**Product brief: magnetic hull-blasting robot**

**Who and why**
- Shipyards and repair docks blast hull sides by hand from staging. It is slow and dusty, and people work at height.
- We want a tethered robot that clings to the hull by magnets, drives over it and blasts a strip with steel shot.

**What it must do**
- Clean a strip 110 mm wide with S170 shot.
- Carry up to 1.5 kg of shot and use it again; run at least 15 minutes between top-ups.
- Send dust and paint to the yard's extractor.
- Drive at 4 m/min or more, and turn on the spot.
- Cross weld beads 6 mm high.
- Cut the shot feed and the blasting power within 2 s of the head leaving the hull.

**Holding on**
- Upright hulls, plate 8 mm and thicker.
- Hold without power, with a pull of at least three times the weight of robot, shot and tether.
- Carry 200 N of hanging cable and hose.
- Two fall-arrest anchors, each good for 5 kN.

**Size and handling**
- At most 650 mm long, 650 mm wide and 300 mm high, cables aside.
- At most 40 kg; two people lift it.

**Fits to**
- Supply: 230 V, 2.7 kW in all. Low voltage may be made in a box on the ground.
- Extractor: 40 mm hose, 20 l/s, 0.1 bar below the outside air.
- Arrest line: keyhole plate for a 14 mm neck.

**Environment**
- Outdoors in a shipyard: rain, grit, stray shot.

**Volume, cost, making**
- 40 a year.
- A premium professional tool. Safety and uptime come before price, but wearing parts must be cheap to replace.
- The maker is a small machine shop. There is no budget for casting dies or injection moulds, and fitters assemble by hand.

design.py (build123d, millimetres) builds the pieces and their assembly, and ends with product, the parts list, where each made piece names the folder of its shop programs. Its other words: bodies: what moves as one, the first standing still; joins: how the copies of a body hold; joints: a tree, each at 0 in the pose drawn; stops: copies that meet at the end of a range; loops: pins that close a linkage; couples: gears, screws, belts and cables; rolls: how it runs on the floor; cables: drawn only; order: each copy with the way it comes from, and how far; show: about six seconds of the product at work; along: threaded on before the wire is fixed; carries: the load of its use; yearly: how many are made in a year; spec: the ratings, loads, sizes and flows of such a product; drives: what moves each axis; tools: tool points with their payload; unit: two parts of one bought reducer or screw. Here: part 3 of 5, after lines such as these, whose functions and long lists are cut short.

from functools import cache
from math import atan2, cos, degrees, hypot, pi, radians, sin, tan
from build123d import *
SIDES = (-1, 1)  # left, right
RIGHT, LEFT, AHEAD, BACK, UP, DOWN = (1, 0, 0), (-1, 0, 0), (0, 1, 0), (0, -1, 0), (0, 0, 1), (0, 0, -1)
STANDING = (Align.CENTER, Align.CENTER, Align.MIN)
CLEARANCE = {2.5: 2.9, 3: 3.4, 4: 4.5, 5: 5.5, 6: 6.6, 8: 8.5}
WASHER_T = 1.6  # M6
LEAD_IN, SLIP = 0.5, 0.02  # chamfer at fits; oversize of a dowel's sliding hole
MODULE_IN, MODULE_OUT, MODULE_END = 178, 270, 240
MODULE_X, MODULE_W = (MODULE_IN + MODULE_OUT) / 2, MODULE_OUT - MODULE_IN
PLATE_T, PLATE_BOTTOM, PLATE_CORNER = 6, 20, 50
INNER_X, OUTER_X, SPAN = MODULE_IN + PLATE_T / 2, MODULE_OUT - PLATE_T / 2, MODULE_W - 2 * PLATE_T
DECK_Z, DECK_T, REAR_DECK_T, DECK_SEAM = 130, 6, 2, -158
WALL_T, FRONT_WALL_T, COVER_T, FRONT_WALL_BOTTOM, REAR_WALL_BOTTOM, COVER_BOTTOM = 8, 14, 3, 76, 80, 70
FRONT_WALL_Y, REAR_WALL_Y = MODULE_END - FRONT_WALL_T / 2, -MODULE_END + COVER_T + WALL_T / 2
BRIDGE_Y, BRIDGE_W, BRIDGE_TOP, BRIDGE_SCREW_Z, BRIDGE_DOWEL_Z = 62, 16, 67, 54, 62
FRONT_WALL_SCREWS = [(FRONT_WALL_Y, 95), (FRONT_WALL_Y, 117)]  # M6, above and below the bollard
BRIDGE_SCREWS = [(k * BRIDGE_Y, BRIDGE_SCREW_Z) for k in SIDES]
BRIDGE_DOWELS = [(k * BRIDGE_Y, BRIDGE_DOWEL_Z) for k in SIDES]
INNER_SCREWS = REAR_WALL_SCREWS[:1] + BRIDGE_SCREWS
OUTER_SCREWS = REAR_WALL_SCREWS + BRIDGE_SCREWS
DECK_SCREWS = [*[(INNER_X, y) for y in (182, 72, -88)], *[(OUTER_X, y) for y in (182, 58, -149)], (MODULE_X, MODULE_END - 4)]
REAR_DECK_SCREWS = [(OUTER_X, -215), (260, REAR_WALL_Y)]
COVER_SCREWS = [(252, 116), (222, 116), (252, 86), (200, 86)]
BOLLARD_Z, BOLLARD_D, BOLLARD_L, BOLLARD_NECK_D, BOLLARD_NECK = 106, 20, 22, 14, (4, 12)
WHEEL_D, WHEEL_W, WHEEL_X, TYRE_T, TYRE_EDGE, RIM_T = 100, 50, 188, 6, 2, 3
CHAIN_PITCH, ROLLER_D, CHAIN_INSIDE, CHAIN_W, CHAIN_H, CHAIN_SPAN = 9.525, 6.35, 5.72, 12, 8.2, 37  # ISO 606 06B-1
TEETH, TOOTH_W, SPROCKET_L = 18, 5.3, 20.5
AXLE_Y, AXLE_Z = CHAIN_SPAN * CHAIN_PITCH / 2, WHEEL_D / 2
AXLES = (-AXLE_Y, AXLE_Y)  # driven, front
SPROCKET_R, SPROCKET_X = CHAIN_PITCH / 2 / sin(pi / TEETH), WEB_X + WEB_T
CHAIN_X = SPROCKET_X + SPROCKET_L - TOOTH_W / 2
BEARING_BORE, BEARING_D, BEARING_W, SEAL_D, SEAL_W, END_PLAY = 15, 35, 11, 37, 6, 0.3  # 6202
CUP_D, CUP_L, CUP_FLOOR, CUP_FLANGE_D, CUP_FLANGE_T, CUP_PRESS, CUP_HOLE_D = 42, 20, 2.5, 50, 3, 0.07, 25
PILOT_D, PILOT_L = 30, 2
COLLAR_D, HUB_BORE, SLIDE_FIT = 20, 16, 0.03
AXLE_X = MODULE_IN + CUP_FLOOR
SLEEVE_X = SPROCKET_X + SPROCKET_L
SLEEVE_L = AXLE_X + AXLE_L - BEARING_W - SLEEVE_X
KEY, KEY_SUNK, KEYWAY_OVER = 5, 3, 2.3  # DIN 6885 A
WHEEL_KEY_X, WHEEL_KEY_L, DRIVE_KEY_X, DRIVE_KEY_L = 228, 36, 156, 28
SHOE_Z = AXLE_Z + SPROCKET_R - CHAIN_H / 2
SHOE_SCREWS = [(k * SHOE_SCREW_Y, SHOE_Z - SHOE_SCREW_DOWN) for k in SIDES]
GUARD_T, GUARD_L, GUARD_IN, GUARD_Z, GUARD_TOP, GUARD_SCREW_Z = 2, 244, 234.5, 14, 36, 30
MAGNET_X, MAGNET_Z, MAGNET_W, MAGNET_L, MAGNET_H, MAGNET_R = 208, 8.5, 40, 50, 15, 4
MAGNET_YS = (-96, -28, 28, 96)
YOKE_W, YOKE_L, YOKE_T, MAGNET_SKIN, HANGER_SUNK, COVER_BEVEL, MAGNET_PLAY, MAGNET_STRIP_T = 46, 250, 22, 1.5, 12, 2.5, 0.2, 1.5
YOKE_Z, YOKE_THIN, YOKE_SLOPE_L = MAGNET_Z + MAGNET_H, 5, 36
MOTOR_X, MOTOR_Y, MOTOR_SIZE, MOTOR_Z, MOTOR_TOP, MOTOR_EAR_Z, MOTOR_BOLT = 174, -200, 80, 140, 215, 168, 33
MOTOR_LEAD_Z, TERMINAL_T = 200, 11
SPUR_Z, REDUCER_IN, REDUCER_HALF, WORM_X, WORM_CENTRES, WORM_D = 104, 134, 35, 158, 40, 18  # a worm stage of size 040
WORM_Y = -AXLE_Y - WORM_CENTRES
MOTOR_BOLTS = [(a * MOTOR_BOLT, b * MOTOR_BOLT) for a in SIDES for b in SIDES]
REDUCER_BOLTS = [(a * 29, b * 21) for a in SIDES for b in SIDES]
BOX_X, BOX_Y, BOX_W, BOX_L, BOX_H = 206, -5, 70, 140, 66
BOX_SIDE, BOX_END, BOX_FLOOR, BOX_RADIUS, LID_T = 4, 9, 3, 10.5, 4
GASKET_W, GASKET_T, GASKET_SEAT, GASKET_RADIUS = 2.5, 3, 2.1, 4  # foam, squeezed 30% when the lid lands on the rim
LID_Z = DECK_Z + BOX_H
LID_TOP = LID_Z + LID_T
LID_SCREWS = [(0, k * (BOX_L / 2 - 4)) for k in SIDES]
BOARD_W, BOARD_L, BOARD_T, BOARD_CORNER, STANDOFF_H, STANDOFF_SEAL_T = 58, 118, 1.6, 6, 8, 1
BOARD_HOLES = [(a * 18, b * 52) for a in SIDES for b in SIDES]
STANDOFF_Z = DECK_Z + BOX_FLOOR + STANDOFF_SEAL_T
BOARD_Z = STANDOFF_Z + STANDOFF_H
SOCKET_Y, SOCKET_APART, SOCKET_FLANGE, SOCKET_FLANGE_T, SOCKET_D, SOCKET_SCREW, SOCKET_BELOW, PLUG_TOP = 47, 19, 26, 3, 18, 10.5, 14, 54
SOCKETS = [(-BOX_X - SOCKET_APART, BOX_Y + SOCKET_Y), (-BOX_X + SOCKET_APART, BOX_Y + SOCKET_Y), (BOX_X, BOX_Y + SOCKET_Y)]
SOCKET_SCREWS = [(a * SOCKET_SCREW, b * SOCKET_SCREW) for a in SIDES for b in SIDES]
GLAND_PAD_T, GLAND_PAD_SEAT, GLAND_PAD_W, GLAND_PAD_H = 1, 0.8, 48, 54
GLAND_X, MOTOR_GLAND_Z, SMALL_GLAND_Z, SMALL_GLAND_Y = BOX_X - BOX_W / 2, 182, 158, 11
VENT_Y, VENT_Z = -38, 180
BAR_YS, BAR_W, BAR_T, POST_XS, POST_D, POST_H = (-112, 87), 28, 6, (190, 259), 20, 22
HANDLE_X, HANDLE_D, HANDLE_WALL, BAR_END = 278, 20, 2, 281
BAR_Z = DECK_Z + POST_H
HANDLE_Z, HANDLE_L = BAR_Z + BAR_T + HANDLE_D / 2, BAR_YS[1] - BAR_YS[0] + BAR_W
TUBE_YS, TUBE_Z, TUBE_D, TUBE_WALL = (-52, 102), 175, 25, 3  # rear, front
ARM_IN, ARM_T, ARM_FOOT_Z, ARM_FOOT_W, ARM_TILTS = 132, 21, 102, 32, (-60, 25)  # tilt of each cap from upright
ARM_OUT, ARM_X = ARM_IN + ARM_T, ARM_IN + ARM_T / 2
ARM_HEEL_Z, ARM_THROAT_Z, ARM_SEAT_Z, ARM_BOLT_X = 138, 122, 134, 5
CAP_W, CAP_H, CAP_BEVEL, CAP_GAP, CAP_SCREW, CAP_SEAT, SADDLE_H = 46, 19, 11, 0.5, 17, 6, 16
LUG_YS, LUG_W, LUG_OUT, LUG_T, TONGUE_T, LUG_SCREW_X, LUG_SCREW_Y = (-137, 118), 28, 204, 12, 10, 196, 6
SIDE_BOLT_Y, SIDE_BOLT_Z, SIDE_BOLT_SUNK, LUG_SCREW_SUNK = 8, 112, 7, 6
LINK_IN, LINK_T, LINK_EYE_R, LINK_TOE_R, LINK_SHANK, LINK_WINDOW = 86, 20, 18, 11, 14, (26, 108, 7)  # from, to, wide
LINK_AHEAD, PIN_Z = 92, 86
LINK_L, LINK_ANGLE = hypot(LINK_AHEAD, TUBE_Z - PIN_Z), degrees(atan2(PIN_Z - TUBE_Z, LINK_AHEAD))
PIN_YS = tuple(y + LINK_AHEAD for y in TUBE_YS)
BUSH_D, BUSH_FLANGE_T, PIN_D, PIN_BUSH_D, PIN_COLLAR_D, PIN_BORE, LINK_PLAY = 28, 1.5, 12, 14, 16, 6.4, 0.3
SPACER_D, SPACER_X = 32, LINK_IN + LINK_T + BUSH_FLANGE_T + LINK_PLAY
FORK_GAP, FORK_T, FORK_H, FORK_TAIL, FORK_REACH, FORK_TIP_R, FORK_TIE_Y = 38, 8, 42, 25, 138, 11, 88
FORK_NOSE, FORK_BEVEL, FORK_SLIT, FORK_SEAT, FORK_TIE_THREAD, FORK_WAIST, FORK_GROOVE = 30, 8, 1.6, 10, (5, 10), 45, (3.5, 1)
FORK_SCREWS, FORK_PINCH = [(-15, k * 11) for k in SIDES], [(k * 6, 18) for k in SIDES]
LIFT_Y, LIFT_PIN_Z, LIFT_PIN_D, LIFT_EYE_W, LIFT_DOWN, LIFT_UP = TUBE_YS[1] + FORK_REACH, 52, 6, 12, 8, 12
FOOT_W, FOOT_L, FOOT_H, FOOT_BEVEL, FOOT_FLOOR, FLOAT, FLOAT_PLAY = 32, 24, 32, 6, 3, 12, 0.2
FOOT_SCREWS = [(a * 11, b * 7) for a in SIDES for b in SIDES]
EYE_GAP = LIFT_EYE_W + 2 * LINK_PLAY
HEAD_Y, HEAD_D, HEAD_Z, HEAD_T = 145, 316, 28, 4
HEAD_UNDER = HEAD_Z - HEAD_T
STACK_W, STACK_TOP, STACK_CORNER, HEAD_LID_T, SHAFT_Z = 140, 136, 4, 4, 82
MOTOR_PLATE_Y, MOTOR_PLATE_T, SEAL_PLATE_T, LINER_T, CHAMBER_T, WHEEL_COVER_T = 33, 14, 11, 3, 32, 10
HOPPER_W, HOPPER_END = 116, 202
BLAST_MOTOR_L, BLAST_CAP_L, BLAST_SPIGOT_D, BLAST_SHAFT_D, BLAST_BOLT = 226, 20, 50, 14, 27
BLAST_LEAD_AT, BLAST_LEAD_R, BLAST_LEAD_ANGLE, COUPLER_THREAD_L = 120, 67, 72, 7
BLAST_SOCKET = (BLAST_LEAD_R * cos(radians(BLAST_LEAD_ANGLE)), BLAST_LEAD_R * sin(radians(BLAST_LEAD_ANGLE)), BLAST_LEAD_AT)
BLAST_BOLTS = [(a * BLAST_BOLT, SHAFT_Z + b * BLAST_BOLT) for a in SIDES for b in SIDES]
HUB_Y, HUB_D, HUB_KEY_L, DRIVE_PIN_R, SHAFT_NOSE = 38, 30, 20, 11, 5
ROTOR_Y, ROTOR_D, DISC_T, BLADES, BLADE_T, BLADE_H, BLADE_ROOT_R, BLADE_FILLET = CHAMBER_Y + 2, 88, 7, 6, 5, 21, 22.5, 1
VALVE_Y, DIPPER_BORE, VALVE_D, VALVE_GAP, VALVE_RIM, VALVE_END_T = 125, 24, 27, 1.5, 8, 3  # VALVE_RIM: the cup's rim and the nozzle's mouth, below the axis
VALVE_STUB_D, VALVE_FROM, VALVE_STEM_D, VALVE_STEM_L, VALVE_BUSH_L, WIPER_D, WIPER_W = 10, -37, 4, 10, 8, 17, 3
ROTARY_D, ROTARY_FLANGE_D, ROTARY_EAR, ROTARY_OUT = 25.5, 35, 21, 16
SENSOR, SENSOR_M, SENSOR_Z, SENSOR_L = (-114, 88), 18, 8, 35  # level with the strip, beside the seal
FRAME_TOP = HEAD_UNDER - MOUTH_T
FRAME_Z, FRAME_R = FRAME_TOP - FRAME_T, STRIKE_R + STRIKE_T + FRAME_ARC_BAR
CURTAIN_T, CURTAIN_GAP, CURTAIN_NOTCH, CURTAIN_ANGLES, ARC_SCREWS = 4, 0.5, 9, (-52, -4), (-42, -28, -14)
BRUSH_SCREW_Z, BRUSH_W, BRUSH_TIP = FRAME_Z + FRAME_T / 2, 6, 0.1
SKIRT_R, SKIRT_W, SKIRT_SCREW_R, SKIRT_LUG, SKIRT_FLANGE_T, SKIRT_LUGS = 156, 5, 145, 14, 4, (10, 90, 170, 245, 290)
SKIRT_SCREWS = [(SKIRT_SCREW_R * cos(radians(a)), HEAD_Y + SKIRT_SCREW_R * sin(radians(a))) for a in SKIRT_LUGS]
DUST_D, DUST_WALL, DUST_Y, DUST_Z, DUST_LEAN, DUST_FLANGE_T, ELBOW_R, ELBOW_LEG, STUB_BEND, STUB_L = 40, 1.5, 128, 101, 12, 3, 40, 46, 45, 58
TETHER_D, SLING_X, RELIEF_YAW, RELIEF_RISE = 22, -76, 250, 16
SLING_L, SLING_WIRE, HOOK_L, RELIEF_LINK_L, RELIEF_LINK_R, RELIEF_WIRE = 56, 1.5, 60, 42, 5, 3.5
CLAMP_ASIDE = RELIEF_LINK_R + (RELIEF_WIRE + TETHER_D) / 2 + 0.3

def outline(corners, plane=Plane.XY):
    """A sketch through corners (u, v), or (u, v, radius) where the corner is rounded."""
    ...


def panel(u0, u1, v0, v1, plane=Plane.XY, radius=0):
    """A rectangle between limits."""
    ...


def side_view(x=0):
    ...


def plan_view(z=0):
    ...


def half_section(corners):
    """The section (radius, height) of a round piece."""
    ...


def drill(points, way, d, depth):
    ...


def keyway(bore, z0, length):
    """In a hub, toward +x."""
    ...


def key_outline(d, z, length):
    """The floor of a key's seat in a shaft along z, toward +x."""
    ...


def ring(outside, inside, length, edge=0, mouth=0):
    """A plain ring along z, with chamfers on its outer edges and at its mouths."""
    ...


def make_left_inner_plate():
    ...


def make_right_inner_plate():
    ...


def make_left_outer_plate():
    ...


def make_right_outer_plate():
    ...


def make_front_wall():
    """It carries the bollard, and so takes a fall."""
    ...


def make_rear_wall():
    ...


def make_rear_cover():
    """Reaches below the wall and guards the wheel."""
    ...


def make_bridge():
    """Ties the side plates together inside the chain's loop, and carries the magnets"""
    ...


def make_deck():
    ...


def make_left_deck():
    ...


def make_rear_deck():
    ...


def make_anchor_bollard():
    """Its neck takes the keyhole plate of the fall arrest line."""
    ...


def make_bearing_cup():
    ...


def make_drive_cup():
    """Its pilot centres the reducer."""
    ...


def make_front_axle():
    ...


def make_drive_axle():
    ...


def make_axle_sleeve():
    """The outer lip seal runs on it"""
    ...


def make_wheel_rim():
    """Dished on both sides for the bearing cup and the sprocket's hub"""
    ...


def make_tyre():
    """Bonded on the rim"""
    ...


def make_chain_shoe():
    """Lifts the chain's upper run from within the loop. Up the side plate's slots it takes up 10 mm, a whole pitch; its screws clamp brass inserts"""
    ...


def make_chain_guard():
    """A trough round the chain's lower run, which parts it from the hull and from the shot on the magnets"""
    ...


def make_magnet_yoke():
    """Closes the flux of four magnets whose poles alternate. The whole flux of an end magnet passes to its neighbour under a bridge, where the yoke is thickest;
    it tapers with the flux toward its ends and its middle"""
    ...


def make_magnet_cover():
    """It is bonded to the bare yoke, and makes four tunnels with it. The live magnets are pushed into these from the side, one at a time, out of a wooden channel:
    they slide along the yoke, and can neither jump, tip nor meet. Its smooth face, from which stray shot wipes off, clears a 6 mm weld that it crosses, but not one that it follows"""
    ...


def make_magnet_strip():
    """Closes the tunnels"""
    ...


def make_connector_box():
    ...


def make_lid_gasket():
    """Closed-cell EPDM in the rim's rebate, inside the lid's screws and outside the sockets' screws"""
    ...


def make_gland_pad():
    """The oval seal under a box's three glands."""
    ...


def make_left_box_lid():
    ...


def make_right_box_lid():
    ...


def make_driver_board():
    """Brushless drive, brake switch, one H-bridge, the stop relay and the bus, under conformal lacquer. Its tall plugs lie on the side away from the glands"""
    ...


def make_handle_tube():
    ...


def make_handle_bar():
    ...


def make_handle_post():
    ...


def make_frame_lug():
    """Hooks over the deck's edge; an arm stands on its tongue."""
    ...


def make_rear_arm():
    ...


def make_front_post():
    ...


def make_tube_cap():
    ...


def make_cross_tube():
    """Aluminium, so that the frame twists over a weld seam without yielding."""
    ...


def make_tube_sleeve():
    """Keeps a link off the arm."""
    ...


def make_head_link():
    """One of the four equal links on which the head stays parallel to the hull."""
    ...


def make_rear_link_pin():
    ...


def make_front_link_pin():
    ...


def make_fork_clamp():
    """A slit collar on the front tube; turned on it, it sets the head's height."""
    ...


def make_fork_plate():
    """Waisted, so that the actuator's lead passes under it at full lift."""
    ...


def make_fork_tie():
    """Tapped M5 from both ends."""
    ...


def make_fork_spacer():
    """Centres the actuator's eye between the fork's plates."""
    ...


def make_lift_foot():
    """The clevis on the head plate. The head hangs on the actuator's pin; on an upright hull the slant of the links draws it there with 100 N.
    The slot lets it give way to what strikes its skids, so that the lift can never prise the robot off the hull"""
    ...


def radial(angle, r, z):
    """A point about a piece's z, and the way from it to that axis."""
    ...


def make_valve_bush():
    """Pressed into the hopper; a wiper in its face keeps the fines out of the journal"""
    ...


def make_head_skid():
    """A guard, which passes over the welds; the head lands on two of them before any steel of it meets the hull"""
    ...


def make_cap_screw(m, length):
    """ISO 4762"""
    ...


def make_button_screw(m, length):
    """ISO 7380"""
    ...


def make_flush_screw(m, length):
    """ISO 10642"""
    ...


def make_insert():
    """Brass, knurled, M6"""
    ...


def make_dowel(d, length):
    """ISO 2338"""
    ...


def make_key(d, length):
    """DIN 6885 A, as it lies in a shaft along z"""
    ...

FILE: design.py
def make_lip_seal():
    """DIN 3760, 20 x 37 x 6"""
    r, shaft = SEAL_D / 2, COLLAR_D / 2
    with BuildPart() as seal:
        revolve(half_section([(r, 0), (r, SEAL_W), (r - 1.5, SEAL_W), (r - 1.5, 1.5), (shaft + 2, 1.5), (shaft + 2, 5), (shaft, 5), (shaft, 3.5), (shaft + 1, 0)]), Axis.Z)
    return seal.part


def make_cup_plug():
    r = CUP_HOLE_D / 2 + 0.07  # its rib presses in the cup
    with BuildPart() as plug:
        revolve(half_section([(0, -1), (r + 2, -1), (r + 2, 0), (r, 0), (r, 1.7), (r - 0.5, 2.2), (r - 1.5, 2.2), (r - 1.5, 0), (0, 0)]), Axis.Z)
    return plug.part


def make_sprocket():
    """06B-1, 18 teeth, with a hub"""
    seat = ROLLER_D / 2 + 0.15
    with BuildPart() as sprocket:
        with BuildSketch(plan_view(SPROCKET_L - TOOTH_W)):
            Circle(SPROCKET_R + 2.2)
            with PolarLocations(SPROCKET_R, TEETH):
                Circle(seat, mode=Mode.SUBTRACT)
                Polygon((-1.4, -3), (3, -4.6), (3, 4.6), (-1.4, 3), align=None, mode=Mode.SUBTRACT)
        extrude(amount=TOOTH_W)
        Cylinder(16, SPROCKET_L, align=STANDING)
        Hole(HUB_BORE / 2)
        keyway(HUB_BORE, 0, SPROCKET_L)
    return sprocket.part


def make_chain():
    """92 rollers between two rows of plates, each row drawn as one band"""
    wrap = [(AXLE_Y + SPROCKET_R * sin(2 * pi * k / TEETH), SPROCKET_R * cos(2 * pi * k / TEETH)) for k in range(TEETH // 2)]
    run = [(k * CHAIN_PITCH - AXLE_Y, SPROCKET_R) for k in range(CHAIN_SPAN)]
    with BuildPart() as chain:
        with BuildSketch(side_view(-CHAIN_W / 2)):
            SlotCenterToCenter(2 * AXLE_Y, 2 * SPROCKET_R + CHAIN_H)
            SlotCenterToCenter(2 * AXLE_Y, 2 * SPROCKET_R - CHAIN_H, mode=Mode.SUBTRACT)
        extrude(amount=CHAIN_W)
        Box(CHAIN_INSIDE, 4 * AXLE_Y, 4 * SPROCKET_R, mode=Mode.SUBTRACT)
        with BuildSketch(side_view(-CHAIN_INSIDE / 2)):
            with Locations(*[(k * y, k * z) for k in SIDES for y, z in run + wrap]):
                Circle(ROLLER_D / 2)
        extrude(amount=CHAIN_INSIDE)
    return chain.part


def make_magnet():
    with BuildPart() as magnet:
        extrude(panel(-MAGNET_W / 2, MAGNET_W / 2, -MAGNET_L / 2, MAGNET_L / 2, radius=MAGNET_R), MAGNET_H, dir=UP)
    return magnet.part


def make_tube_bush():
    """Flanged polymer bush 25 x 28"""
    bore = TUBE_D / 2 + 0.05
    with BuildPart() as bush:
        revolve(half_section([(bore, 0), (BUSH_D / 2, 0), (BUSH_D / 2, LINK_T), (17.5, LINK_T), (17.5, LINK_T + BUSH_FLANGE_T), (bore, LINK_T + BUSH_FLANGE_T)]), Axis.Z)
    return bush.part


def make_clevis_pin(grip):
    """ISO 2341, 6 mm, grooved for a DIN 6799 clip; its head bears on z = 0"""
    r = LIFT_PIN_D / 2 - 0.02
    with BuildPart() as pin:
        revolve(half_section([(0, -2), (5, -2), (5, 0), (r, 0), (r, grip + 0.2), (2.5, grip + 0.2), (2.5, grip + 0.95), (r, grip + 0.95), (r, grip + 2.5), (2.5, grip + 3), (0, grip + 3)]), Axis.Z)
    return pin.part


def make_e_clip():
    """DIN 6799 5"""
    with BuildPart() as clip:
        Cylinder(5.5, 0.7, align=STANDING)
        Hole(2.5)
        Box(6, 4.1, 0.7, align=(Align.MIN, Align.CENTER, Align.MIN), mode=Mode.SUBTRACT)
    return clip.part


def make_tube_plug():
    r = TUBE_D / 2 - TUBE_WALL + 0.04  # its ribs press in the tube
    with BuildPart() as plug:
        revolve(half_section([(0, 0), (r, 0), (r, 9), (r - 1, 10), (r - 2, 10), (r - 2, 2), (0, 2)]), Axis.Z)
    return plug.part


def make_standoff():
    """M4, male and female"""
    with BuildPart() as standoff:
        with BuildSketch():
            RegularPolygon(3.5, 6, major_radius=False)
        extrude(amount=STANDOFF_H)
        Cylinder(2, 8, align=(Align.CENTER, Align.CENTER, Align.MAX))
        drill([(0, 0, STANDOFF_H)], DOWN, 4, 6)
    return standoff.part


def make_gland(m, flats, high, cable):
    r = flats / 2 + 0.9
    with BuildPart() as gland:
        revolve(half_section([(0, -8), (m / 2, -8), (m / 2, 5.5), (r, 5.5), (r, high - 5), (r - 2.5, high), (0, high)]), Axis.Z)
        with BuildSketch():
            RegularPolygon(flats / 2, 6, major_radius=False)
        extrude(amount=3.5)
        Hole(cable / 2)
    return gland.part


def make_vent():
    """M12 x 1.5, with a membrane that lets the box breathe"""
    with BuildPart() as vent:
        with BuildSketch():
            RegularPolygon(8, 6, major_radius=False)
        extrude(amount=5)
        Cylinder(6, 6, align=(Align.CENTER, Align.CENTER, Align.MAX))
    return vent.part


def make_coupler(d, length, m=0):
    """A keyed plug and its socket, which lies in a lead or has a thread m; they are mated, and drawn as one"""
    r, middle = d / 2, length / 2
    with BuildPart() as coupler:
        revolve(half_section([(0, 0), (0.55 * r, 0), (0.85 * r, 0.2 * length), (0.85 * r, middle - r), (r, middle - r), (r, middle), (0.85 * r, middle), (0.85 * r, 0.8 * length),
                              (0.55 * r, length), (0, length)]), Axis.Z)
        if m:
            Cylinder(m / 2, COUPLER_THREAD_L, align=(Align.CENTER, Align.CENTER, Align.MAX))
            Cylinder(r, 4, align=STANDING)
    return coupler.part


def make_socket():
    """Circular, IP67, with a 26 mm square flange"""
    half = SOCKET_FLANGE / 2
    with BuildPart() as socket:
        extrude(panel(-half, half, -half, half, radius=2.5), SOCKET_FLANGE_T, dir=UP)
        with Locations((0, 0, -SOCKET_BELOW)):
            Cylinder(SOCKET_D / 2, SOCKET_BELOW + 15, align=STANDING)
        drill([(x, y, 0) for x, y in SOCKET_SCREWS], UP, CLEARANCE[2.5], SOCKET_FLANGE_T)
    return socket.part


def make_plug():
    """With its coupling ring and boot"""
    bore = SOCKET_D / 2
    with BuildPart() as plug:
        revolve(half_section([(bore, 6), (11.5, 6), (12, 7), (12, 19), (10.5, 21), (10.5, 25), (11.5, 26), (11.5, 33), (9.5, 37), (6.5, PLUG_TOP), (0, PLUG_TOP), (0, 15), (bore, 15)]), Axis.Z)
    return plug.part


def make_dust_cap():
    with BuildPart() as cap:
        revolve(half_section([(9, -11), (13, -11), (13, -1), (12, 0), (3, 0), (3, 2), (0, 2), (0, -2), (9, -2)]), Axis.Z)
    return cap.part


# ---------------------------------------------------------------- bought units

def make_motor_case():
    """From its flange at z = 0; the lead leaves toward -x."""
    half, high, ear, lead = MOTOR_SIZE / 2, MOTOR_TOP - MOTOR_Z, MOTOR_EAR_Z - MOTOR_Z, MOTOR_LEAD_Z - MOTOR_Z
    with BuildPart() as case:
        extrude(panel(-half, half, -half, half, radius=4), high, dir=UP)
        with BuildSketch(plan_view(ear)):
            with GridLocations(MOTOR_SIZE, MOTOR_SIZE, 2, 2):
                RectangleRounded(27, 27, 7)
        extrude(amount=high, mode=Mode.SUBTRACT)
        extrude(panel(-half - TERMINAL_T, -half, -17, 17, plan_view(lead - 12), 2), 20, dir=UP)
        drill([(x, y, 0) for x, y in MOTOR_BOLTS], UP, CLEARANCE[5], ear)
        drill([(0, 0, high)], DOWN, 62, 0.5)
        # the end cap's four screws, in their pockets
        screws = [(-24, -35.5), (35.5, -24), (24, 35.5), (-35.5, 24)]
        drill([(x, y, high) for x, y in screws], DOWN, 10, 9)
        with Locations(*[(x, y, high - 9) for x, y in screws]):
            Cylinder(2.8, 3, align=STANDING)
        drill([(0, 0, 6)], UP, 66, high - 18)
        drill([(0, 0, 0)], UP, 10.1, high - 4)
    return case.part


def make_motor_rotor():
    """Its shaft ends in the spur head's pinion."""
    with BuildPart() as rotor:
        revolve(half_section([(0, -24), (3.6, -24), (3.6, -10), (5, -10), (5, 8), (18.5, 8), (18.5, 40), (5, 40), (5, 70), (0, 70)]), Axis.Z)
    return rotor.part


def make_reducer_case():
    """The right one, about its output's axis on the mounting face."""
    x, y, half, box = MOTOR_X - MODULE_IN, MOTOR_Y + AXLE_Y, MOTOR_SIZE / 2, REDUCER_HALF
    spur, top, back, worm = SPUR_Z - AXLE_Z, MOTOR_Z - AXLE_Z, REDUCER_IN - MODULE_IN, (WORM_X - MODULE_IN, -WORM_CENTRES)
    with BuildPart() as case:
        extrude(panel(x - half, x + half, y - half, y + half, plan_view(spur), 4), top - spur, dir=UP)
        extrude(outline([(y - half, spur), (y - half, 18), (-52, -18, 10), (-box, -box, 10), (box, -box, 10), (box, box, 10), (y + half, box), (y + half, spur)], side_view(back)), -back - 3, dir=RIGHT)
        extrude(panel(-box, box, -box, box, side_view(back), 10), -back, dir=RIGHT)
        drill([(0, 0, 0)], LEFT, 25.1, -back)
        drill([(0, 0, 0)], LEFT, PILOT_D, PILOT_L + 0.5)
        drill([(worm[0] + 6.2, 0, 0)], LEFT, 2 * WORM_CENTRES - WORM_D + 1, 12.4)
        drill([(0, u, v) for u, v in REDUCER_BOLTS], LEFT, CLEARANCE[5], -back)
        drill([(*worm, -13)], UP, 9.1, top + 7)
        drill([(*worm, -10.2)], UP, WORM_D + 1, 20.4)
        drill([(*worm, top - 22.2)], UP, 38, 8.4)
        drill([(x, y, top)], DOWN, 10.1, 25)
        drill([(x + u, y + v, top) for u, v in MOTOR_BOLTS], DOWN, 5, 14)
    return case.part


def make_left_reducer_case():
    right = make_reducer_case()
    with BuildPart() as case:
        add(right)
        mirror(about=Plane.YZ, mode=Mode.REPLACE)
    return case.part


def make_reducer_worm():
    """With the spur head's wheel; z = 0 at the output's axis."""
    gear = MOTOR_Z - AXLE_Z - 22
    with BuildPart() as worm:
        revolve(half_section([(0, -12.5), (4.5, -12.5), (4.5, -10), (WORM_D / 2, -10), (WORM_D / 2, 10), (4.5, 10), (4.5, gear), (18.6, gear), (18.6, gear + 8), (4.5, gear + 8), (4.5, gear + 15), (0, gear + 15)]), Axis.Z)
    return worm.part


def make_reducer_output():
    """The bronze wheel on its hollow shaft."""
    wheel, length = WORM_X - REDUCER_IN, MODULE_IN - REDUCER_IN - PILOT_L - 0.5
    with BuildPart() as output:
        Cylinder(12.5, length, align=STANDING)
        with Locations((0, 0, wheel)):
            Cylinder(WORM_CENTRES - WORM_D / 2 - 0.2, 12)
        Hole(BEARING_BORE / 2)
        keyway(BEARING_BORE, 0, length)
    return output.part


def make_blast_motor_case():
    """From its mounting face at z = 0 toward the cap."""
    with BuildPart() as case:
        revolve(half_section([(10.05, -3), (BLAST_SPIGOT_D / 2 - 0.02, -3), (BLAST_SPIGOT_D / 2 - 0.02, 0), (47, 0), (47, 24), (44, 24), (44, 50), (53, 54), (55, 60), (55, 100), (51, BLAST_MOTOR_L),
                              (48, BLAST_MOTOR_L), (48, BLAST_MOTOR_L - 6), (6.05, BLAST_MOTOR_L - 6), (6.05, BLAST_MOTOR_L - 16), (48, BLAST_MOTOR_L - 16), (48, 62), (40, 54), (40, 18), (10.05, 18)]), Axis.Z)
        drill([(x, z - SHAFT_Z, 0) for x, z in BLAST_BOLTS], UP, 6, 15)
        with PolarLocations(30, 8):  # cooling air, in through the rear shield and out behind the fan
            with Locations((0, 0, BLAST_MOTOR_L - 11)):
                Cylinder(9, 10, mode=Mode.SUBTRACT)
        with PolarLocations(42, 13, 114, 143):  # outlet slots, too narrow for a finger, on the side of the hull
            with Locations((0, 0, 37)):
                Box(8, 3.4, 14, mode=Mode.SUBTRACT)
        with PolarLocations(BLAST_LEAD_R, 1, BLAST_LEAD_ANGLE):  # the terminal box, tapped for the mains socket
            with Locations((-2, 0, BLAST_LEAD_AT)):
                Box(28, 24, 22, align=(Align.CENTER, Align.CENTER, Align.MAX))
        drill([BLAST_SOCKET], DOWN, 16, COUPLER_THREAD_L + 1)
    return case.part


def make_blast_motor_cap():
    """With 36 air slots."""
    with BuildPart() as cap:
        revolve(half_section([(45.5, -6), (48, -6), (48, 0), (47, 0), (39, BLAST_CAP_L, 2), (2.5, BLAST_CAP_L), (2.5, BLAST_CAP_L - 2.5), (37.3, BLAST_CAP_L - 2.5), (44.3, 0), (45.5, -2)]), Axis.Z)
        with PolarLocations(43, 36):
            with Locations((0, 0, 9)):
                Box(14, 3.4, 14, mode=Mode.SUBTRACT)
    return cap.part


def make_blast_motor_rotor():
    """Armature, fan and shaft; the shaft has a key's seat and a left-hand M6 centre hole."""
    r, nose, shoulder = (BLAST_SHAFT_D - 0.02) / 2, MOTOR_PLATE_Y - ROTOR_Y - SHAFT_NOSE, MOTOR_PLATE_Y - HUB_Y
    with BuildPart() as rotor:
        revolve(half_section([(0, nose), (r - LEAD_IN, nose), (r, nose + LEAD_IN), (r, shoulder), (10, shoulder), (10, 30), (36, 30), (36, 42), (10, 42), (10, 80), (27.5, 80), (27.5, 170),
                              (16, 170), (16, 200), (6, 200), (6, BLAST_MOTOR_L - 6), (0, BLAST_MOTOR_L - 6)]), Axis.Z)
        extrude(key_outline(BLAST_SHAFT_D, MOTOR_PLATE_Y - (HUB_Y + ROTOR_Y) / 2, HUB_KEY_L), KEY, dir=RIGHT, mode=Mode.SUBTRACT)
        drill([(0, 0, nose)], UP, 6, 16)
    return rotor.part


def make_actuator_case():
    """It hangs from its eye at the origin: gear cap, tube and motor."""
    with BuildPart() as case:
        extrude(outline([(-7, -14), (7, -14), (7, 7, 6.5), (-7, 7, 6.5)], side_view(-LIFT_EYE_W / 2)), LIFT_EYE_W, dir=RIGHT)
        extrude(outline([(-17, -14, 8), (17, -14, 8), (17, 57, 16), (-17, 57, 16)], plan_view(-13)), 22, dir=DOWN)
        with Locations((0, 0, -97)):
            Cylinder(10, 62, align=STANDING)
        with Locations((0, 39, -83)):
            Cylinder(14, 48, align=STANDING)
        screws = [(0, 52, -13), (-11, -8, -13), (11, -8, -13)]  # of the gear cap, in their pockets
        drill(screws, DOWN, 6, 2.5)
        with Locations(*[(x, y, z - 2.5) for x, y, z in screws]):
            Cylinder(2.3, 1.8, align=STANDING)
        drill([(-LIFT_EYE_W / 2, 0, 0)], RIGHT, LIFT_PIN_D + 0.05, LIFT_EYE_W)
        drill([(0, 0, -97)], UP, LIFT_EYE_W + 0.1, 58)
    return case.part


def make_actuator_rod():
    with BuildPart() as rod:
        with Locations((0, 0, -7)):
            Cylinder(LIFT_EYE_W / 2, TUBE_Z - LIFT_PIN_Z - 39 - LIFT_UP + 7, align=STANDING)
        drill([(-LIFT_EYE_W, 0, 0)], RIGHT, LIFT_PIN_D + 0.05, 2 * LIFT_EYE_W)
    return rod.part


def make_rotary_case():
    """From its flange at z = 0 into the hopper's wall."""
    length = HOPPER_W / 2 + VALVE_FROM - 0.5
    with BuildPart() as case:
        Cylinder(ROTARY_D / 2, length, align=STANDING)
        with BuildSketch():
            Circle(ROTARY_FLANGE_D / 2)
            SlotCenterToCenter(2 * ROTARY_EAR, 9)
        extrude(amount=-2)
        Cylinder(ROTARY_D / 2, ROTARY_OUT, align=(Align.CENTER, Align.CENTER, Align.MAX))
        drill([(k * ROTARY_EAR, 0, 0) for k in SIDES], DOWN, CLEARANCE[3], 2)
        drill([(0, 0, -ROTARY_OUT)], UP, 12, COUPLER_THREAD_L + 1)  # for its socket
        drill([(0, 0, 3)], UP, 14.4, length - 7)
        drill([(0, 0, 3)], UP, VALVE_STEM_D + 0.1, length)
    return case.part


def make_rotary_rotor():
    """Its stem has a flat for the valve shaft's set screw."""
    stem = HOPPER_W / 2 + VALVE_FROM
    with BuildPart() as rotor:
        revolve(half_section([(0, 3.2), (7, 3.2), (7, stem - 4.7), (VALVE_STEM_D / 2, stem - 4.7), (VALVE_STEM_D / 2, stem + 9), (0, stem + 9)]), Axis.Z)
        extrude(panel(-3, -1.5, -3, 3, plan_view(stem + 1)), 8, dir=UP, mode=Mode.SUBTRACT)
    return rotor.part


def make_hull_sensor():
    """Feels the steel beside the seal; its face is at z = 0. It is taught to drop 6 above working height, at 14 of its assured 16"""
    with BuildPart() as sensor:
        Cylinder(SENSOR_M / 2, SENSOR_L, align=STANDING)
        with Locations(*[(k * (SENSOR_M - 1), 0, 2) for k in SIDES]):  # spanner flats
            Box(SENSOR_M, SENSOR_M, 5, align=STANDING, mode=Mode.SUBTRACT)
    return sensor.part


def make_sensor_nut():
    """M18 x 1"""
    with BuildPart() as nut:
        with BuildSketch():
            RegularPolygon(12, 6, major_radius=False)
        extrude(amount=4)
        Hole(SENSOR_M / 2)
    return nut.part


def make_dust_elbow():
    """From its first end at the origin along +z, bending toward +x."""
    with BuildPart() as elbow:
        with BuildLine(Plane.XZ):
            FilletPolyline((0, 0), (0, ELBOW_LEG), (ELBOW_LEG, ELBOW_LEG), radius=ELBOW_R)
        with BuildSketch():
            Circle(DUST_D / 2)
            Circle(DUST_D / 2 - DUST_WALL, mode=Mode.SUBTRACT)
        sweep()
    return elbow.part


def make_stub_elbow():
    """Likewise."""
    with BuildPart() as elbow:
        with BuildSketch():
            Circle(DUST_D / 2)
            Circle(DUST_D / 2 - DUST_WALL, mode=Mode.SUBTRACT)
        revolve(axis=Axis((ELBOW_R, 0, 0), AHEAD), revolution_arc=STUB_BEND)
    return elbow.part


def brush_section(inner):
    """A lath with bristles 21 long, which the hull presses 7; they are drawn as a band that ends on the hull"""
    return [(inner + u, z) for u, z in ((0, FRAME_TOP), (BRUSH_W, FRAME_TOP), (BRUSH_W, FRAME_Z), (4.5, FRAME_Z), (4.5, BRUSH_TIP), (0.5, BRUSH_TIP), (0.5, FRAME_Z), (0, FRAME_Z))]


def make_strip_brush(length, screws):
    """It lies against y = 0."""
    with BuildPart() as brush:
        extrude(outline(brush_section(0), side_view(-length / 2)), length, dir=RIGHT)
        drill([(x, 0, BRUSH_SCREW_Z) for x in screws], AHEAD, CLEARANCE[4], BRUSH_W)
    return brush.part


def make_curtain_brush():
    """A pliant lath, bent round the side curtain."""
    r = FRAME_R + CURTAIN_T
    with BuildPart() as brush:
        revolve(half_section(brush_section(r)), Axis.Z, CURTAIN_ANGLES[1] - CURTAIN_ANGLES[0])
        for angle in ARC_SCREWS:
            drill(*radial(angle - CURTAIN_ANGLES[0], r + BRUSH_W, BRUSH_SCREW_Z), CLEARANCE[4], BRUSH_W + 1)
    return brush.part


def make_ring_brush():
    """The outer curtain, closed all round, and pressed 7 like the others."""
    with BuildPart() as brush:
        revolve(half_section([(SKIRT_R - SKIRT_W, HEAD_UNDER), (SKIRT_R, HEAD_UNDER), (SKIRT_R, BRUSH_TIP), (SKIRT_R - SKIRT_W, BRUSH_TIP)]), Axis.Z)
        with Locations(*[Pos(x, y - HEAD_Y, HEAD_UNDER - SKIRT_FLANGE_T) * Rot(0, 0, angle) for (x, y), angle in zip(SKIRT_SCREWS, SKIRT_LUGS)]):
            Box(SKIRT_LUG, SKIRT_LUG, SKIRT_FLANGE_T, align=STANDING)
        drill([(x, y - HEAD_Y, HEAD_UNDER) for x, y in SKIRT_SCREWS], DOWN, CLEARANCE[4], SKIRT_FLANGE_T)
    return brush.part


def wire_loop(wire, first, second, apart, start=0):
    """A closed loop of wire round two centres on x, of those radii."""
    lean = (first - second) / apart
    rise = (1 - lean ** 2) ** 0.5
    a, b = (start + first * lean, first * rise), (start + apart + second * lean, second * rise)
    with BuildPart() as loop:
        with BuildLine() as path:
            Line(a, b)
            ThreePointArc(b, (start + apart + second, 0), (b[0], -b[1]))
            Line((b[0], -b[1]), (a[0], -a[1]))
            ThreePointArc((a[0], -a[1]), (start - first, 0), a)
        with BuildSketch(Plane((*a, 0), z_dir=(b[0] - a[0], b[1] - a[1], 0))):
            Circle(wire / 2)
        sweep(path=path.wire())
    return loop.part


def make_wire_sling():
    return wire_loop(SLING_WIRE, TUBE_D / 2 / abs(sin(radians(RELIEF_YAW))) + SLING_WIRE / 2 + 0.1, 3.5, SLING_L - 2.7)


def relief_link(length, first, second):
    """Its inside runs from x = 0 to length."""
    return wire_loop(RELIEF_WIRE, first, second, length + RELIEF_WIRE - first - second + 0.1, first - RELIEF_WIRE / 2 - 0.05)


def make_snap_hook():
    """Its gate is drawn as part of the loop"""
    return relief_link(HOOK_L, 11, 6)


def make_relief_link():
    return relief_link(RELIEF_LINK_L, RELIEF_LINK_R, RELIEF_LINK_R)


def make_hose_clamp_band():
    """A worm-drive band round the tether, which lies along x, and round one side of the last link."""
    r, wire = TETHER_D / 2 + 0.1, RELIEF_LINK_R - CLAMP_ASIDE
    with BuildPart() as clamp:
        for grow, mode in ((0.8, Mode.ADD), (0, Mode.SUBTRACT)):
            with BuildSketch(side_view()):
                Circle(r + grow)
                with Locations((wire, 0)):
                    Circle(RELIEF_WIRE / 2 + 0.05 + grow)
                with Locations((wire / 2, 0)):
                    Rectangle(-wire, RELIEF_WIRE + 0.1 + 2 * grow)
            extrude(amount=4.5, both=True, mode=mode)
    return clamp.part


def make_hose_clamp_worm():
    with BuildPart() as worm:
        with Locations((0, 3, TETHER_D / 2 + 0.9 + 4.4)):
            Cylinder(4.4, 18, rotation=(90, 0, 0))
            with Locations((0, 12, 0)):
                Cylinder(3.5, 6, rotation=(90, 0, 0))
    return worm.part

# ---------------------------------------------------------------- places

def aim(point, way, x_dir=None):
    """A piece's z along way."""
    return Location(Plane(point, x_dir=x_dir, z_dir=way))


def driven(point, way):
    """A screw whose head bears at point and whose shank points along way."""
    return aim(point, -Vector(way))


def turned(side, x, y, z):
    """Half a turn about z makes the left one."""
    return Pos(side * x, y, z) * Rot(0, 0, 90 - 90 * side)


def turned_over(side, x, y, z):
    return Pos(side * x, y, z) * Rot(0, 90 - 90 * side, 0)


def on_axle(side, x, y, way=1):
    """Along an axle, outward or inward, with the key on top."""
    return aim((side * x, y, AXLE_Z), (side * way, 0, 0), UP)


def on_shaft(y, way=AHEAD):
    """Along the blast wheel's axis, with the key on top."""
    return aim((0, y, SHAFT_Z), way, UP)


def on_arc(angle):
    """About the head's middle."""
    return Pos(0, HEAD_Y, 0) * Rot(0, 0, angle)


def on_link(side, end):
    return aim((side * LINK_IN, TUBE_YS[end], TUBE_Z), (side, 0, 0), (0, cos(radians(LINK_ANGLE)), sin(radians(LINK_ANGLE))))


def on_tube(side, end):
    return Pos(side * ARM_X, TUBE_YS[end], TUBE_Z) * Rot(ARM_TILTS[end], 0, 0)


def on_relief(along, aside=0, roll=0):
    return Pos(SLING_X, TUBE_YS[0], TUBE_Z) * Rot(0, 0, RELIEF_YAW) * Rot(0, -RELIEF_RISE, 0) * Pos(along, aside, 0) * Rot(roll, 0, 0)


ENDS = (0, 1)  # rear, front
CORNERS = [(side, end) for side in SIDES for end in ENDS]
WHEELS = [(side, y) for side in SIDES for y in AXLES]
BEARING_XS = (AXLE_X, SLEEVE_X + SLEEVE_L)
PIN_END = LINK_IN + LINK_T + LINK_PLAY
HEAD_TOP = STACK_TOP + HEAD_LID_T
DUST_WAY, STUB_WAY = (Vector(0, -cos(radians(a)), sin(radians(a))) for a in (DUST_LEAN, DUST_LEAN + STUB_BEND))
ELBOW_AT = Vector(HOPPER_W / 2 + DUST_FLANGE_T, DUST_Y, DUST_Z)
STUB_ELBOW_AT = ELBOW_AT + Vector(RIGHT) * ELBOW_LEG + DUST_WAY * ELBOW_LEG
STUB_AT = STUB_ELBOW_AT + (DUST_WAY + STUB_WAY) * ELBOW_R * tan(radians(STUB_BEND / 2))
MAINS_COUPLER_L, VALVE_COUPLER_L, LEAD_COUPLER_L = 64, 32, 44
MAINS_COUPLER_AT = on_shaft(MOTOR_PLATE_Y, BACK) * Pos(BLAST_SOCKET)
VALVE_COUPLER_AT = aim((-HOPPER_W / 2 - ROTARY_OUT, VALVE_Y, SHAFT_Z), LEFT)
LEAD_COUPLER_AT = aim((60, 276, 151), (-0.2, -1, 0))
CLAMP_AT = on_relief(SLING_L + HOOK_L + 3.8 * RELIEF_LINK_L, CLAMP_ASIDE)
CAP_PLACES = [aim((-245, -88, 205), (0.5, 0.6, 0.6)), aim((-200, -86, 208), (0.3, 0.6, 0.7)), aim((184, -86, 209), (0.3, 0.6, 0.7))]

if __name__ == "__main__":
    front_wall, rear_wall, rear_cover = make_front_wall(), make_rear_wall(), make_rear_cover()
    bridge, rear_deck, bollard, shoe, guard = make_bridge(), make_rear_deck(), make_anchor_bollard(), make_chain_shoe(), make_chain_guard()
    bearing_cup, drive_cup, drive_axle, front_axle, sleeve = make_bearing_cup(), make_drive_cup(), make_drive_axle(), make_front_axle(), make_axle_sleeve()
    rim, tyre, sprocket, chain, lip_seal = make_wheel_rim(), make_tyre(), make_sprocket(), make_chain(), make_lip_seal()
    inner_ring, outer_ring = ring(21.4, BEARING_BORE, BEARING_W, mouth=0.6), ring(BEARING_D, 21.8, BEARING_W, 0.6)
    wheel_key, drive_key = make_key(HUB_BORE, WHEEL_KEY_L), make_key(BEARING_BORE, DRIVE_KEY_L)
    yoke, magnet_cover, magnet, washer = make_magnet_yoke(), make_magnet_cover(), make_magnet(), ring(12, 6.4, WASHER_T)
    motor_case, rotor, worm, output = make_motor_case(), make_motor_rotor(), make_reducer_worm(), make_reducer_output()
    stator, brake, hall_board = ring(66, 38, 32), ring(66, 10.4, 15), ring(66, 12, 2)
    box, gasket, board, standoff = make_connector_box(), make_lid_gasket(), make_driver_board(), make_standoff()
    socket, plug, dust_cap, motor_gland, small_gland = make_socket(), make_plug(), make_dust_cap(), make_gland(16, 19, 25, 8), make_gland(12, 15, 22, 6.5)
    handle, bar, post, insert, magnet_strip = make_handle_tube(), make_handle_bar(), make_handle_post(), make_insert(), make_magnet_strip()
    lug, rear_arm, front_post, tube_cap, tube, tube_sleeve = make_frame_lug(), make_rear_arm(), make_front_post(), make_tube_cap(), make_cross_tube(), make_tube_sleeve()
    link, tube_bush, pin_bush, pin_washer = make_head_link(), make_tube_bush(), ring(PIN_BUSH_D, PIN_D + 0.02, LINK_T), ring(18, 6.4, WASHER_T)
    rear_pin, front_pin, fork_plate, fork_spacer, e_clip = make_rear_link_pin(), make_front_link_pin(), make_fork_plate(), make_fork_spacer(), make_e_clip()
    tube_plug, relief, skid, cup_plug = make_tube_plug(), make_relief_link(), make_head_skid(), make_cup_plug()
    gland_pad, vent, standoff_seal = make_gland_pad(), make_vent(), ring(8, 4.1, STANDOFF_SEAL_T)
    valve_bush, wiper = make_valve_bush(), ring(WIPER_D, VALVE_STUB_D - 0.05, WIPER_W)

    assembly = Compound(children=[
        Pos(-INNER_X, 0, 0) * make_left_inner_plate(),  # Left inner plate-1
        Pos(INNER_X, 0, 0) * make_right_inner_plate(),  # Right inner plate-1
        Pos(-OUTER_X, 0, 0) * make_left_outer_plate(),  # Left outer plate-1
        Pos(OUTER_X, 0, 0) * make_right_outer_plate(),  # Right outer plate-1
        *[Pos(s * MODULE_X, FRONT_WALL_Y, 0) * front_wall for s in SIDES],  # Front wall
        *[turned(s, MODULE_X, REAR_WALL_Y, 0) * rear_wall for s in SIDES],  # Rear wall
        *[turned(s, MODULE_X, COVER_T / 2 - MODULE_END, 0) * rear_cover for s in SIDES],  # Rear cover
        *[turned(s, MODULE_X, y, 0) * bridge for s in SIDES for y, _ in BRIDGE_SCREWS],  # Bridge
        Pos(MODULE_X, 0, DECK_Z - DECK_T / 2) * make_deck(),  # Deck-1
        turned_over(-1, MODULE_X, 0, DECK_Z - DECK_T / 2) * make_left_deck(),  # Left deck-1
        *[turned_over(s, MODULE_X, 0, DECK_Z - REAR_DECK_T / 2) * rear_deck for s in SIDES],  # Rear deck
        *[aim((s * MODULE_X, MODULE_END, BOLLARD_Z), AHEAD) * bollard for s in SIDES],  # Anchor bollard
        *[driven((s * MODULE_X, MODULE_END + BOLLARD_L, BOLLARD_Z), BACK) * make_cap_screw(8, 35) for s in SIDES],  # Bollard screw
        *[aim((s * x, y, z), (s, 0, 0)) * make_dowel(4, 12) for s in SIDES for x in (MODULE_IN + 1, MODULE_OUT - 13) for y, z in BRIDGE_DOWELS],  # Bridge dowel
        *[driven((s * MODULE_IN, y, z), (s, 0, 0)) * make_button_screw(4, 16) for s in SIDES for y, z in INNER_SCREWS],  # Inner plate screw
        *[driven((s * MODULE_OUT, y, z), (-s, 0, 0)) * make_button_screw(4, 16) for s in SIDES for y, z in OUTER_SCREWS],  # Outer plate screw
        *[driven((s * x, y, z), (s * way, 0, 0)) * make_button_screw(6, 20) for s in SIDES for x, way in ((MODULE_IN, 1), (MODULE_OUT, -1)) for y, z in FRONT_WALL_SCREWS],  # Front wall screw
        *[driven((s * x, y, DECK_Z), DOWN) * make_button_screw(3, 12) for s in SIDES for x, y in DECK_SCREWS],  # Deck screw
        *[driven((s * x, y, DECK_Z), DOWN) * make_button_screw(3, 8) for s in SIDES for x, y in REAR_DECK_SCREWS],  # Rear deck screw
        *[driven((s * x, -MODULE_END, z), AHEAD) * make_button_screw(3, 8) for s in SIDES for x, z in COVER_SCREWS],  # Rear cover screw

        *[on_axle(s, MODULE_IN, AXLES[0]) * drive_cup for s in SIDES],  # Drive cup
        *[place * bearing_cup for s in SIDES for place in (on_axle(s, MODULE_IN, AXLES[1]), *[on_axle(s, MODULE_OUT, y, -1) for y in AXLES])],  # Bearing cup
        *[place * cup_plug for s in SIDES for place in (on_axle(s, MODULE_IN, AXLES[1]), *[on_axle(s, MODULE_OUT, y, -1) for y in AXLES])],  # Cup plug
        *[on_axle(s, x, y) * outer_ring for s in SIDES for x in BEARING_XS for y in AXLES],  # Bearing outer ring
        *[on_axle(s, x, y) * inner_ring for s in SIDES for x in BEARING_XS for y in AXLES],  # Bearing inner ring
        *[on_axle(s, x, y, way) * lip_seal for s in SIDES for x, way in ((MODULE_IN + CUP_L, -1), (MODULE_OUT - CUP_L, 1)) for y in AXLES],  # Lip seal
        *[on_axle(s, AXLE_X, AXLES[0]) * drive_axle for s in SIDES],  # Drive axle
        *[on_axle(s, AXLE_X, AXLES[1]) * front_axle for s in SIDES],  # Front axle
        *[on_axle(s, WHEEL_KEY_X, y) * wheel_key for s, y in WHEELS],  # Wheel key
        *[on_axle(s, DRIVE_KEY_X, AXLES[0]) * drive_key for s in SIDES],  # Drive key
        *[on_axle(s, WHEEL_X, y) * rim for s, y in WHEELS],  # Wheel rim
        *[on_axle(s, WHEEL_X, y) * tyre for s, y in WHEELS],  # Tyre
        *[on_axle(s, SPROCKET_X, y) * sprocket for s, y in WHEELS],  # Sprocket
        *[on_axle(s, SLEEVE_X, y) * sleeve for s, y in WHEELS],  # Axle sleeve
        *[Pos(s * CHAIN_X, 0, AXLE_Z) * chain for s in SIDES],  # Drive chain
        *[turned(s, MODULE_OUT - PLATE_T, 0, SHOE_Z) * shoe for s in SIDES],  # Chain shoe
        *[driven((s * (MODULE_OUT - PLATE_T), y, z), (-s, 0, 0)) * insert for s in SIDES for y, z in SHOE_SCREWS],  # Shoe insert
        *[aim((s * MODULE_OUT, y, z), (s, 0, 0)) * washer for s in SIDES for y, z in SHOE_SCREWS],  # Shoe washer
        *[driven((s * (MODULE_OUT + WASHER_T), y, z), (-s, 0, 0)) * make_button_screw(6, 16) for s in SIDES for y, z in SHOE_SCREWS],  # Shoe screw
        *[turned(s, MODULE_OUT, 0, 0) * guard for s in SIDES],  # Chain guard
        *[driven((s * (MODULE_OUT + GUARD_T), k * BRIDGE_Y, GUARD_SCREW_Z), (-s, 0, 0)) * make_button_screw(4, 8) for s in SIDES for k in SIDES],  # Guard screw

        *[Pos(s * MAGNET_X, 0, YOKE_Z) * yoke for s in SIDES],  # Magnet yoke
        *[Pos(s * MAGNET_X, y, MAGNET_Z) * magnet for s in SIDES for y in MAGNET_YS],  # Magnet
        *[turned(s, MAGNET_X, 0, MAGNET_Z - MAGNET_SKIN) * magnet_cover for s in SIDES],  # Magnet cover
        *[turned(s, MAGNET_X, 0, MAGNET_Z - MAGNET_SKIN) * magnet_strip for s in SIDES],  # Magnet strip
        *[Pos(s * MAGNET_X, y, YOKE_Z + YOKE_T) * washer for s in SIDES for y, _ in BRIDGE_SCREWS],  # Magnet shim
        *[driven((s * MAGNET_X, y, MAGNET_Z - MAGNET_SKIN + HANGER_SUNK), UP) * make_cap_screw(6, 45) for s in SIDES for y, _ in BRIDGE_SCREWS],  # Magnet screw

        Pos(-MODULE_IN, AXLES[0], AXLE_Z) * make_left_reducer_case(),  # Left reducer case-1
        Pos(MODULE_IN, AXLES[0], AXLE_Z) * make_reducer_case(),  # Right reducer case-1
        *[on_axle(s, REDUCER_IN, AXLES[0]) * output for s in SIDES],  # Reducer worm wheel
        *[Pos(s * WORM_X, WORM_Y, AXLE_Z) * worm for s in SIDES],  # Reducer worm
        *[turned(s, MOTOR_X, MOTOR_Y, MOTOR_Z) * motor_case for s in SIDES],  # Drive motor case
        *[Pos(s * MOTOR_X, MOTOR_Y, MOTOR_Z + 8) * stator for s in SIDES],  # Drive motor stator
        *[Pos(s * MOTOR_X, MOTOR_Y, MOTOR_Z) * rotor for s in SIDES],  # Drive motor rotor
        *[Pos(s * MOTOR_X, MOTOR_Y, MOTOR_Z + 43) * hall_board for s in SIDES],  # Drive motor Hall encoder
        *[Pos(s * MOTOR_X, MOTOR_Y, MOTOR_Z + 48) * brake for s in SIDES],  # Drive motor brake
        *[driven((s * MOTOR_X + x, MOTOR_Y + y, MOTOR_EAR_Z), DOWN) * make_cap_screw(5, 40) for s in SIDES for x, y in MOTOR_BOLTS],  # Motor screw
        *[driven((s * REDUCER_IN, AXLES[0] + y, AXLE_Z + z), (s, 0, 0)) * make_cap_screw(5, 50) for s in SIDES for y, z in REDUCER_BOLTS],  # Reducer screw

        *[turned(s, BOX_X, BOX_Y, DECK_Z) * box for s in SIDES],  # Connector box
        *[Pos(s * BOX_X + x, BOX_Y + y, DECK_Z + BOX_FLOOR) * standoff_seal for s in SIDES for x, y in BOARD_HOLES],  # Standoff seal
        *[Pos(s * BOX_X + x, BOX_Y + y, STANDOFF_Z) * standoff for s in SIDES for x, y in BOARD_HOLES],  # Standoff
        *[Pos(s * BOX_X, BOX_Y, BOARD_Z) * Rot(0, 0, 90 + 90 * s) * board for s in SIDES],  # Driver board
        *[driven((s * BOX_X + x, BOX_Y + y, BOARD_Z + BOARD_T), DOWN) * make_button_screw(4, 6) for s in SIDES for x, y in BOARD_HOLES],  # Board screw
        *[Pos(s * BOX_X, BOX_Y, LID_Z - GASKET_SEAT) * gasket for s in SIDES],  # Lid gasket
        Pos(-BOX_X, BOX_Y, LID_Z) * make_left_box_lid(),  # Left box lid-1
        Pos(BOX_X, BOX_Y, LID_Z) * make_right_box_lid(),  # Right box lid-1
        *[driven((s * BOX_X, BOX_Y + y, LID_TOP), DOWN) * make_button_screw(3, 10) for s in SIDES for _, y in LID_SCREWS],  # Box lid screw
        Pos(*SOCKETS[0], LID_TOP) * socket,  # Pendant socket-1
        *[Pos(x, y, LID_TOP) * socket for x, y in SOCKETS[1:]],  # Socket
        *[driven((x + u, y + v, LID_TOP + SOCKET_FLANGE_T), DOWN) * make_button_screw(2.5, 6) for x, y in SOCKETS for u, v in SOCKET_SCREWS],  # Socket screw
        Pos(*SOCKETS[0], LID_TOP) * plug,  # Pendant plug-1
        *[Pos(x, y, LID_TOP) * plug for x, y in SOCKETS[1:]],  # Plug
        *[place * dust_cap for place in CAP_PLACES],  # Socket cap
        *[turned(s, GLAND_X + GLAND_PAD_T - GLAND_PAD_SEAT, BOX_Y, 0) * gland_pad for s in SIDES],  # Gland pad
        *[aim((s * GLAND_X, BOX_Y + s * VENT_Y, VENT_Z), (-s, 0, 0), UP) * vent for s in SIDES],  # Box vent
        *[aim((s * (GLAND_X - GLAND_PAD_SEAT), BOX_Y, MOTOR_GLAND_Z), (-s, 0, 0), AHEAD) * motor_gland for s in SIDES],  # Motor gland
        *[aim((s * (GLAND_X - GLAND_PAD_SEAT), BOX_Y + k * SMALL_GLAND_Y, SMALL_GLAND_Z), (-s, 0, 0), UP) * small_gland for s in SIDES for k in SIDES],  # Small gland

        *[Pos(s * x, y, DECK_Z) * post for s in SIDES for y in BAR_YS for x in POST_XS],  # Handle post
        *[turned(s, POST_XS[0], y, BAR_Z) * bar for s in SIDES for y in BAR_YS],  # Handle bar
        *[aim((s * HANDLE_X, BAR_YS[0] - BAR_W / 2, HANDLE_Z), AHEAD) * handle for s in SIDES],  # Handle tube
        *[driven((s * x, y, BAR_Z + BAR_T), DOWN) * make_flush_screw(5, 35) for s in SIDES for y in BAR_YS for x in POST_XS],  # Handle screw

        *[turned(s, MODULE_IN, LUG_YS[end], 0) * lug for s, end in CORNERS],  # Frame lug
        *[driven((s * LUG_SCREW_X, LUG_YS[end] + k * LUG_SCREW_Y, DECK_Z + LUG_T - LUG_SCREW_SUNK), DOWN) * make_cap_screw(4, 12) for s, end in CORNERS for k in SIDES],  # Lug screw
        *[Pos(s * ARM_X, TUBE_YS[0], TUBE_Z) * rear_arm for s in SIDES],  # Rear arm
        *[Pos(s * ARM_X, TUBE_YS[1], TUBE_Z) * front_post for s in SIDES],  # Front post
        *[driven((s * (ARM_IN + SIDE_BOLT_SUNK), LUG_YS[end] + k * SIDE_BOLT_Y, SIDE_BOLT_Z), (s, 0, 0)) * make_cap_screw(5, 45) for s, end in CORNERS for k in SIDES],  # Arm side screw
        *[driven((s * ARM_X + k * ARM_BOLT_X, LUG_YS[0], ARM_SEAT_Z), DOWN) * make_cap_screw(4, 40) for s in SIDES for k in SIDES],  # Arm foot screw
        *[on_tube(s, end) * tube_cap for s, end in CORNERS],  # Tube cap
        *[on_tube(s, end) * Pos(0, k * CAP_SCREW, CAP_SEAT) * make_cap_screw(5, 16) for s, end in CORNERS for k in SIDES],  # Tube cap screw
        *[aim((-ARM_OUT, y, TUBE_Z), RIGHT) * tube for y in TUBE_YS],  # Cross tube
        *[aim((s * ARM_OUT, TUBE_YS[end], TUBE_Z), (-s, 0, 0)) * tube_plug for s, end in CORNERS],  # Tube plug
        *[aim((s * SPACER_X, TUBE_YS[end], TUBE_Z), (s, 0, 0)) * tube_sleeve for s, end in CORNERS],  # Tube sleeve
        *[on_link(s, end) * link for s, end in CORNERS],  # Head link
        *[on_link(s, end) * tube_bush for s, end in CORNERS],  # Tube bush
        *[on_link(s, end) * Pos(LINK_L, 0, 0) * pin_bush for s, end in CORNERS],  # Pin bush
        *[aim((s * STACK_W / 2, PIN_YS[0], PIN_Z), (s, 0, 0)) * rear_pin for s in SIDES],  # Rear link pin
        *[aim((s * HOPPER_W / 2, PIN_YS[1], PIN_Z), (s, 0, 0)) * front_pin for s in SIDES],  # Front link pin
        *[aim((s * PIN_END, PIN_YS[end], PIN_Z), (s, 0, 0)) * pin_washer for s, end in CORNERS],  # Link washer
        *[driven((s * (PIN_END + WASHER_T), PIN_YS[0], PIN_Z), (-s, 0, 0)) * make_cap_screw(6, 50) for s in SIDES],  # Rear link screw
        *[driven((s * (PIN_END + WASHER_T), PIN_YS[1], PIN_Z), (-s, 0, 0)) * make_cap_screw(6, 60) for s in SIDES],  # Front link screw

        Pos(0, TUBE_YS[1], TUBE_Z) * make_fork_clamp(),  # Fork clamp-1
        *[Pos(x, TUBE_YS[1] + y, TUBE_Z + FORK_SEAT) * make_cap_screw(5, 25) for x, y in FORK_PINCH],  # Fork pinch screw
        *[aim((s * FORK_GAP / 2, TUBE_YS[1], TUBE_Z), (s, 0, 0), AHEAD) * fork_plate for s in SIDES],  # Fork plate
        *[driven((s * (FORK_GAP / 2 + FORK_T), TUBE_YS[1] + y, TUBE_Z + z), (-s, 0, 0)) * make_flush_screw(4, 16) for s in SIDES for y, z in FORK_SCREWS],  # Fork plate screw
        aim((-FORK_GAP / 2, TUBE_YS[1] + FORK_TIE_Y, TUBE_Z), RIGHT) * make_fork_tie(),  # Fork tie-1
        *[driven((s * (FORK_GAP / 2 + FORK_T), TUBE_YS[1] + FORK_TIE_Y, TUBE_Z), (-s, 0, 0)) * make_cap_screw(5, 16) for s in SIDES],  # Fork tie screw
        *[aim((s * EYE_GAP / 2, LIFT_Y, TUBE_Z), (s, 0, 0)) * fork_spacer for s in SIDES],  # Fork spacer
        aim((FORK_GAP / 2 + FORK_T, LIFT_Y, TUBE_Z), LEFT) * make_clevis_pin(FORK_GAP + 2 * FORK_T),  # Upper clevis pin-1
        aim((FOOT_W / 2 + WASHER_T, LIFT_Y, LIFT_PIN_Z), LEFT) * make_clevis_pin(FOOT_W + 2 * WASHER_T),  # Lower clevis pin-1
        *[aim((x, LIFT_Y, LIFT_PIN_Z), LEFT) * pin_washer for x in (-FOOT_W / 2 - 0.15, FOOT_W / 2 + WASHER_T)],  # Slot washer
        *[aim((-x - 0.22, LIFT_Y, z), LEFT, BACK) * e_clip for x, z in ((FORK_GAP / 2 + FORK_T, TUBE_Z), (FOOT_W / 2 + WASHER_T, LIFT_PIN_Z))],  # Pin clip
        Pos(0, LIFT_Y, TUBE_Z) * make_actuator_case(),  # Lift actuator case-1
        Pos(0, LIFT_Y, LIFT_PIN_Z) * make_actuator_rod(),  # Lift actuator rod-1
        Pos(0, LIFT_Y, HEAD_Z) * make_lift_foot(),  # Lift foot-1
        *[driven((x, LIFT_Y + y, HEAD_UNDER), UP) * make_cap_screw(4, 12) for x, y in FOOT_SCREWS],  # Lift foot screw
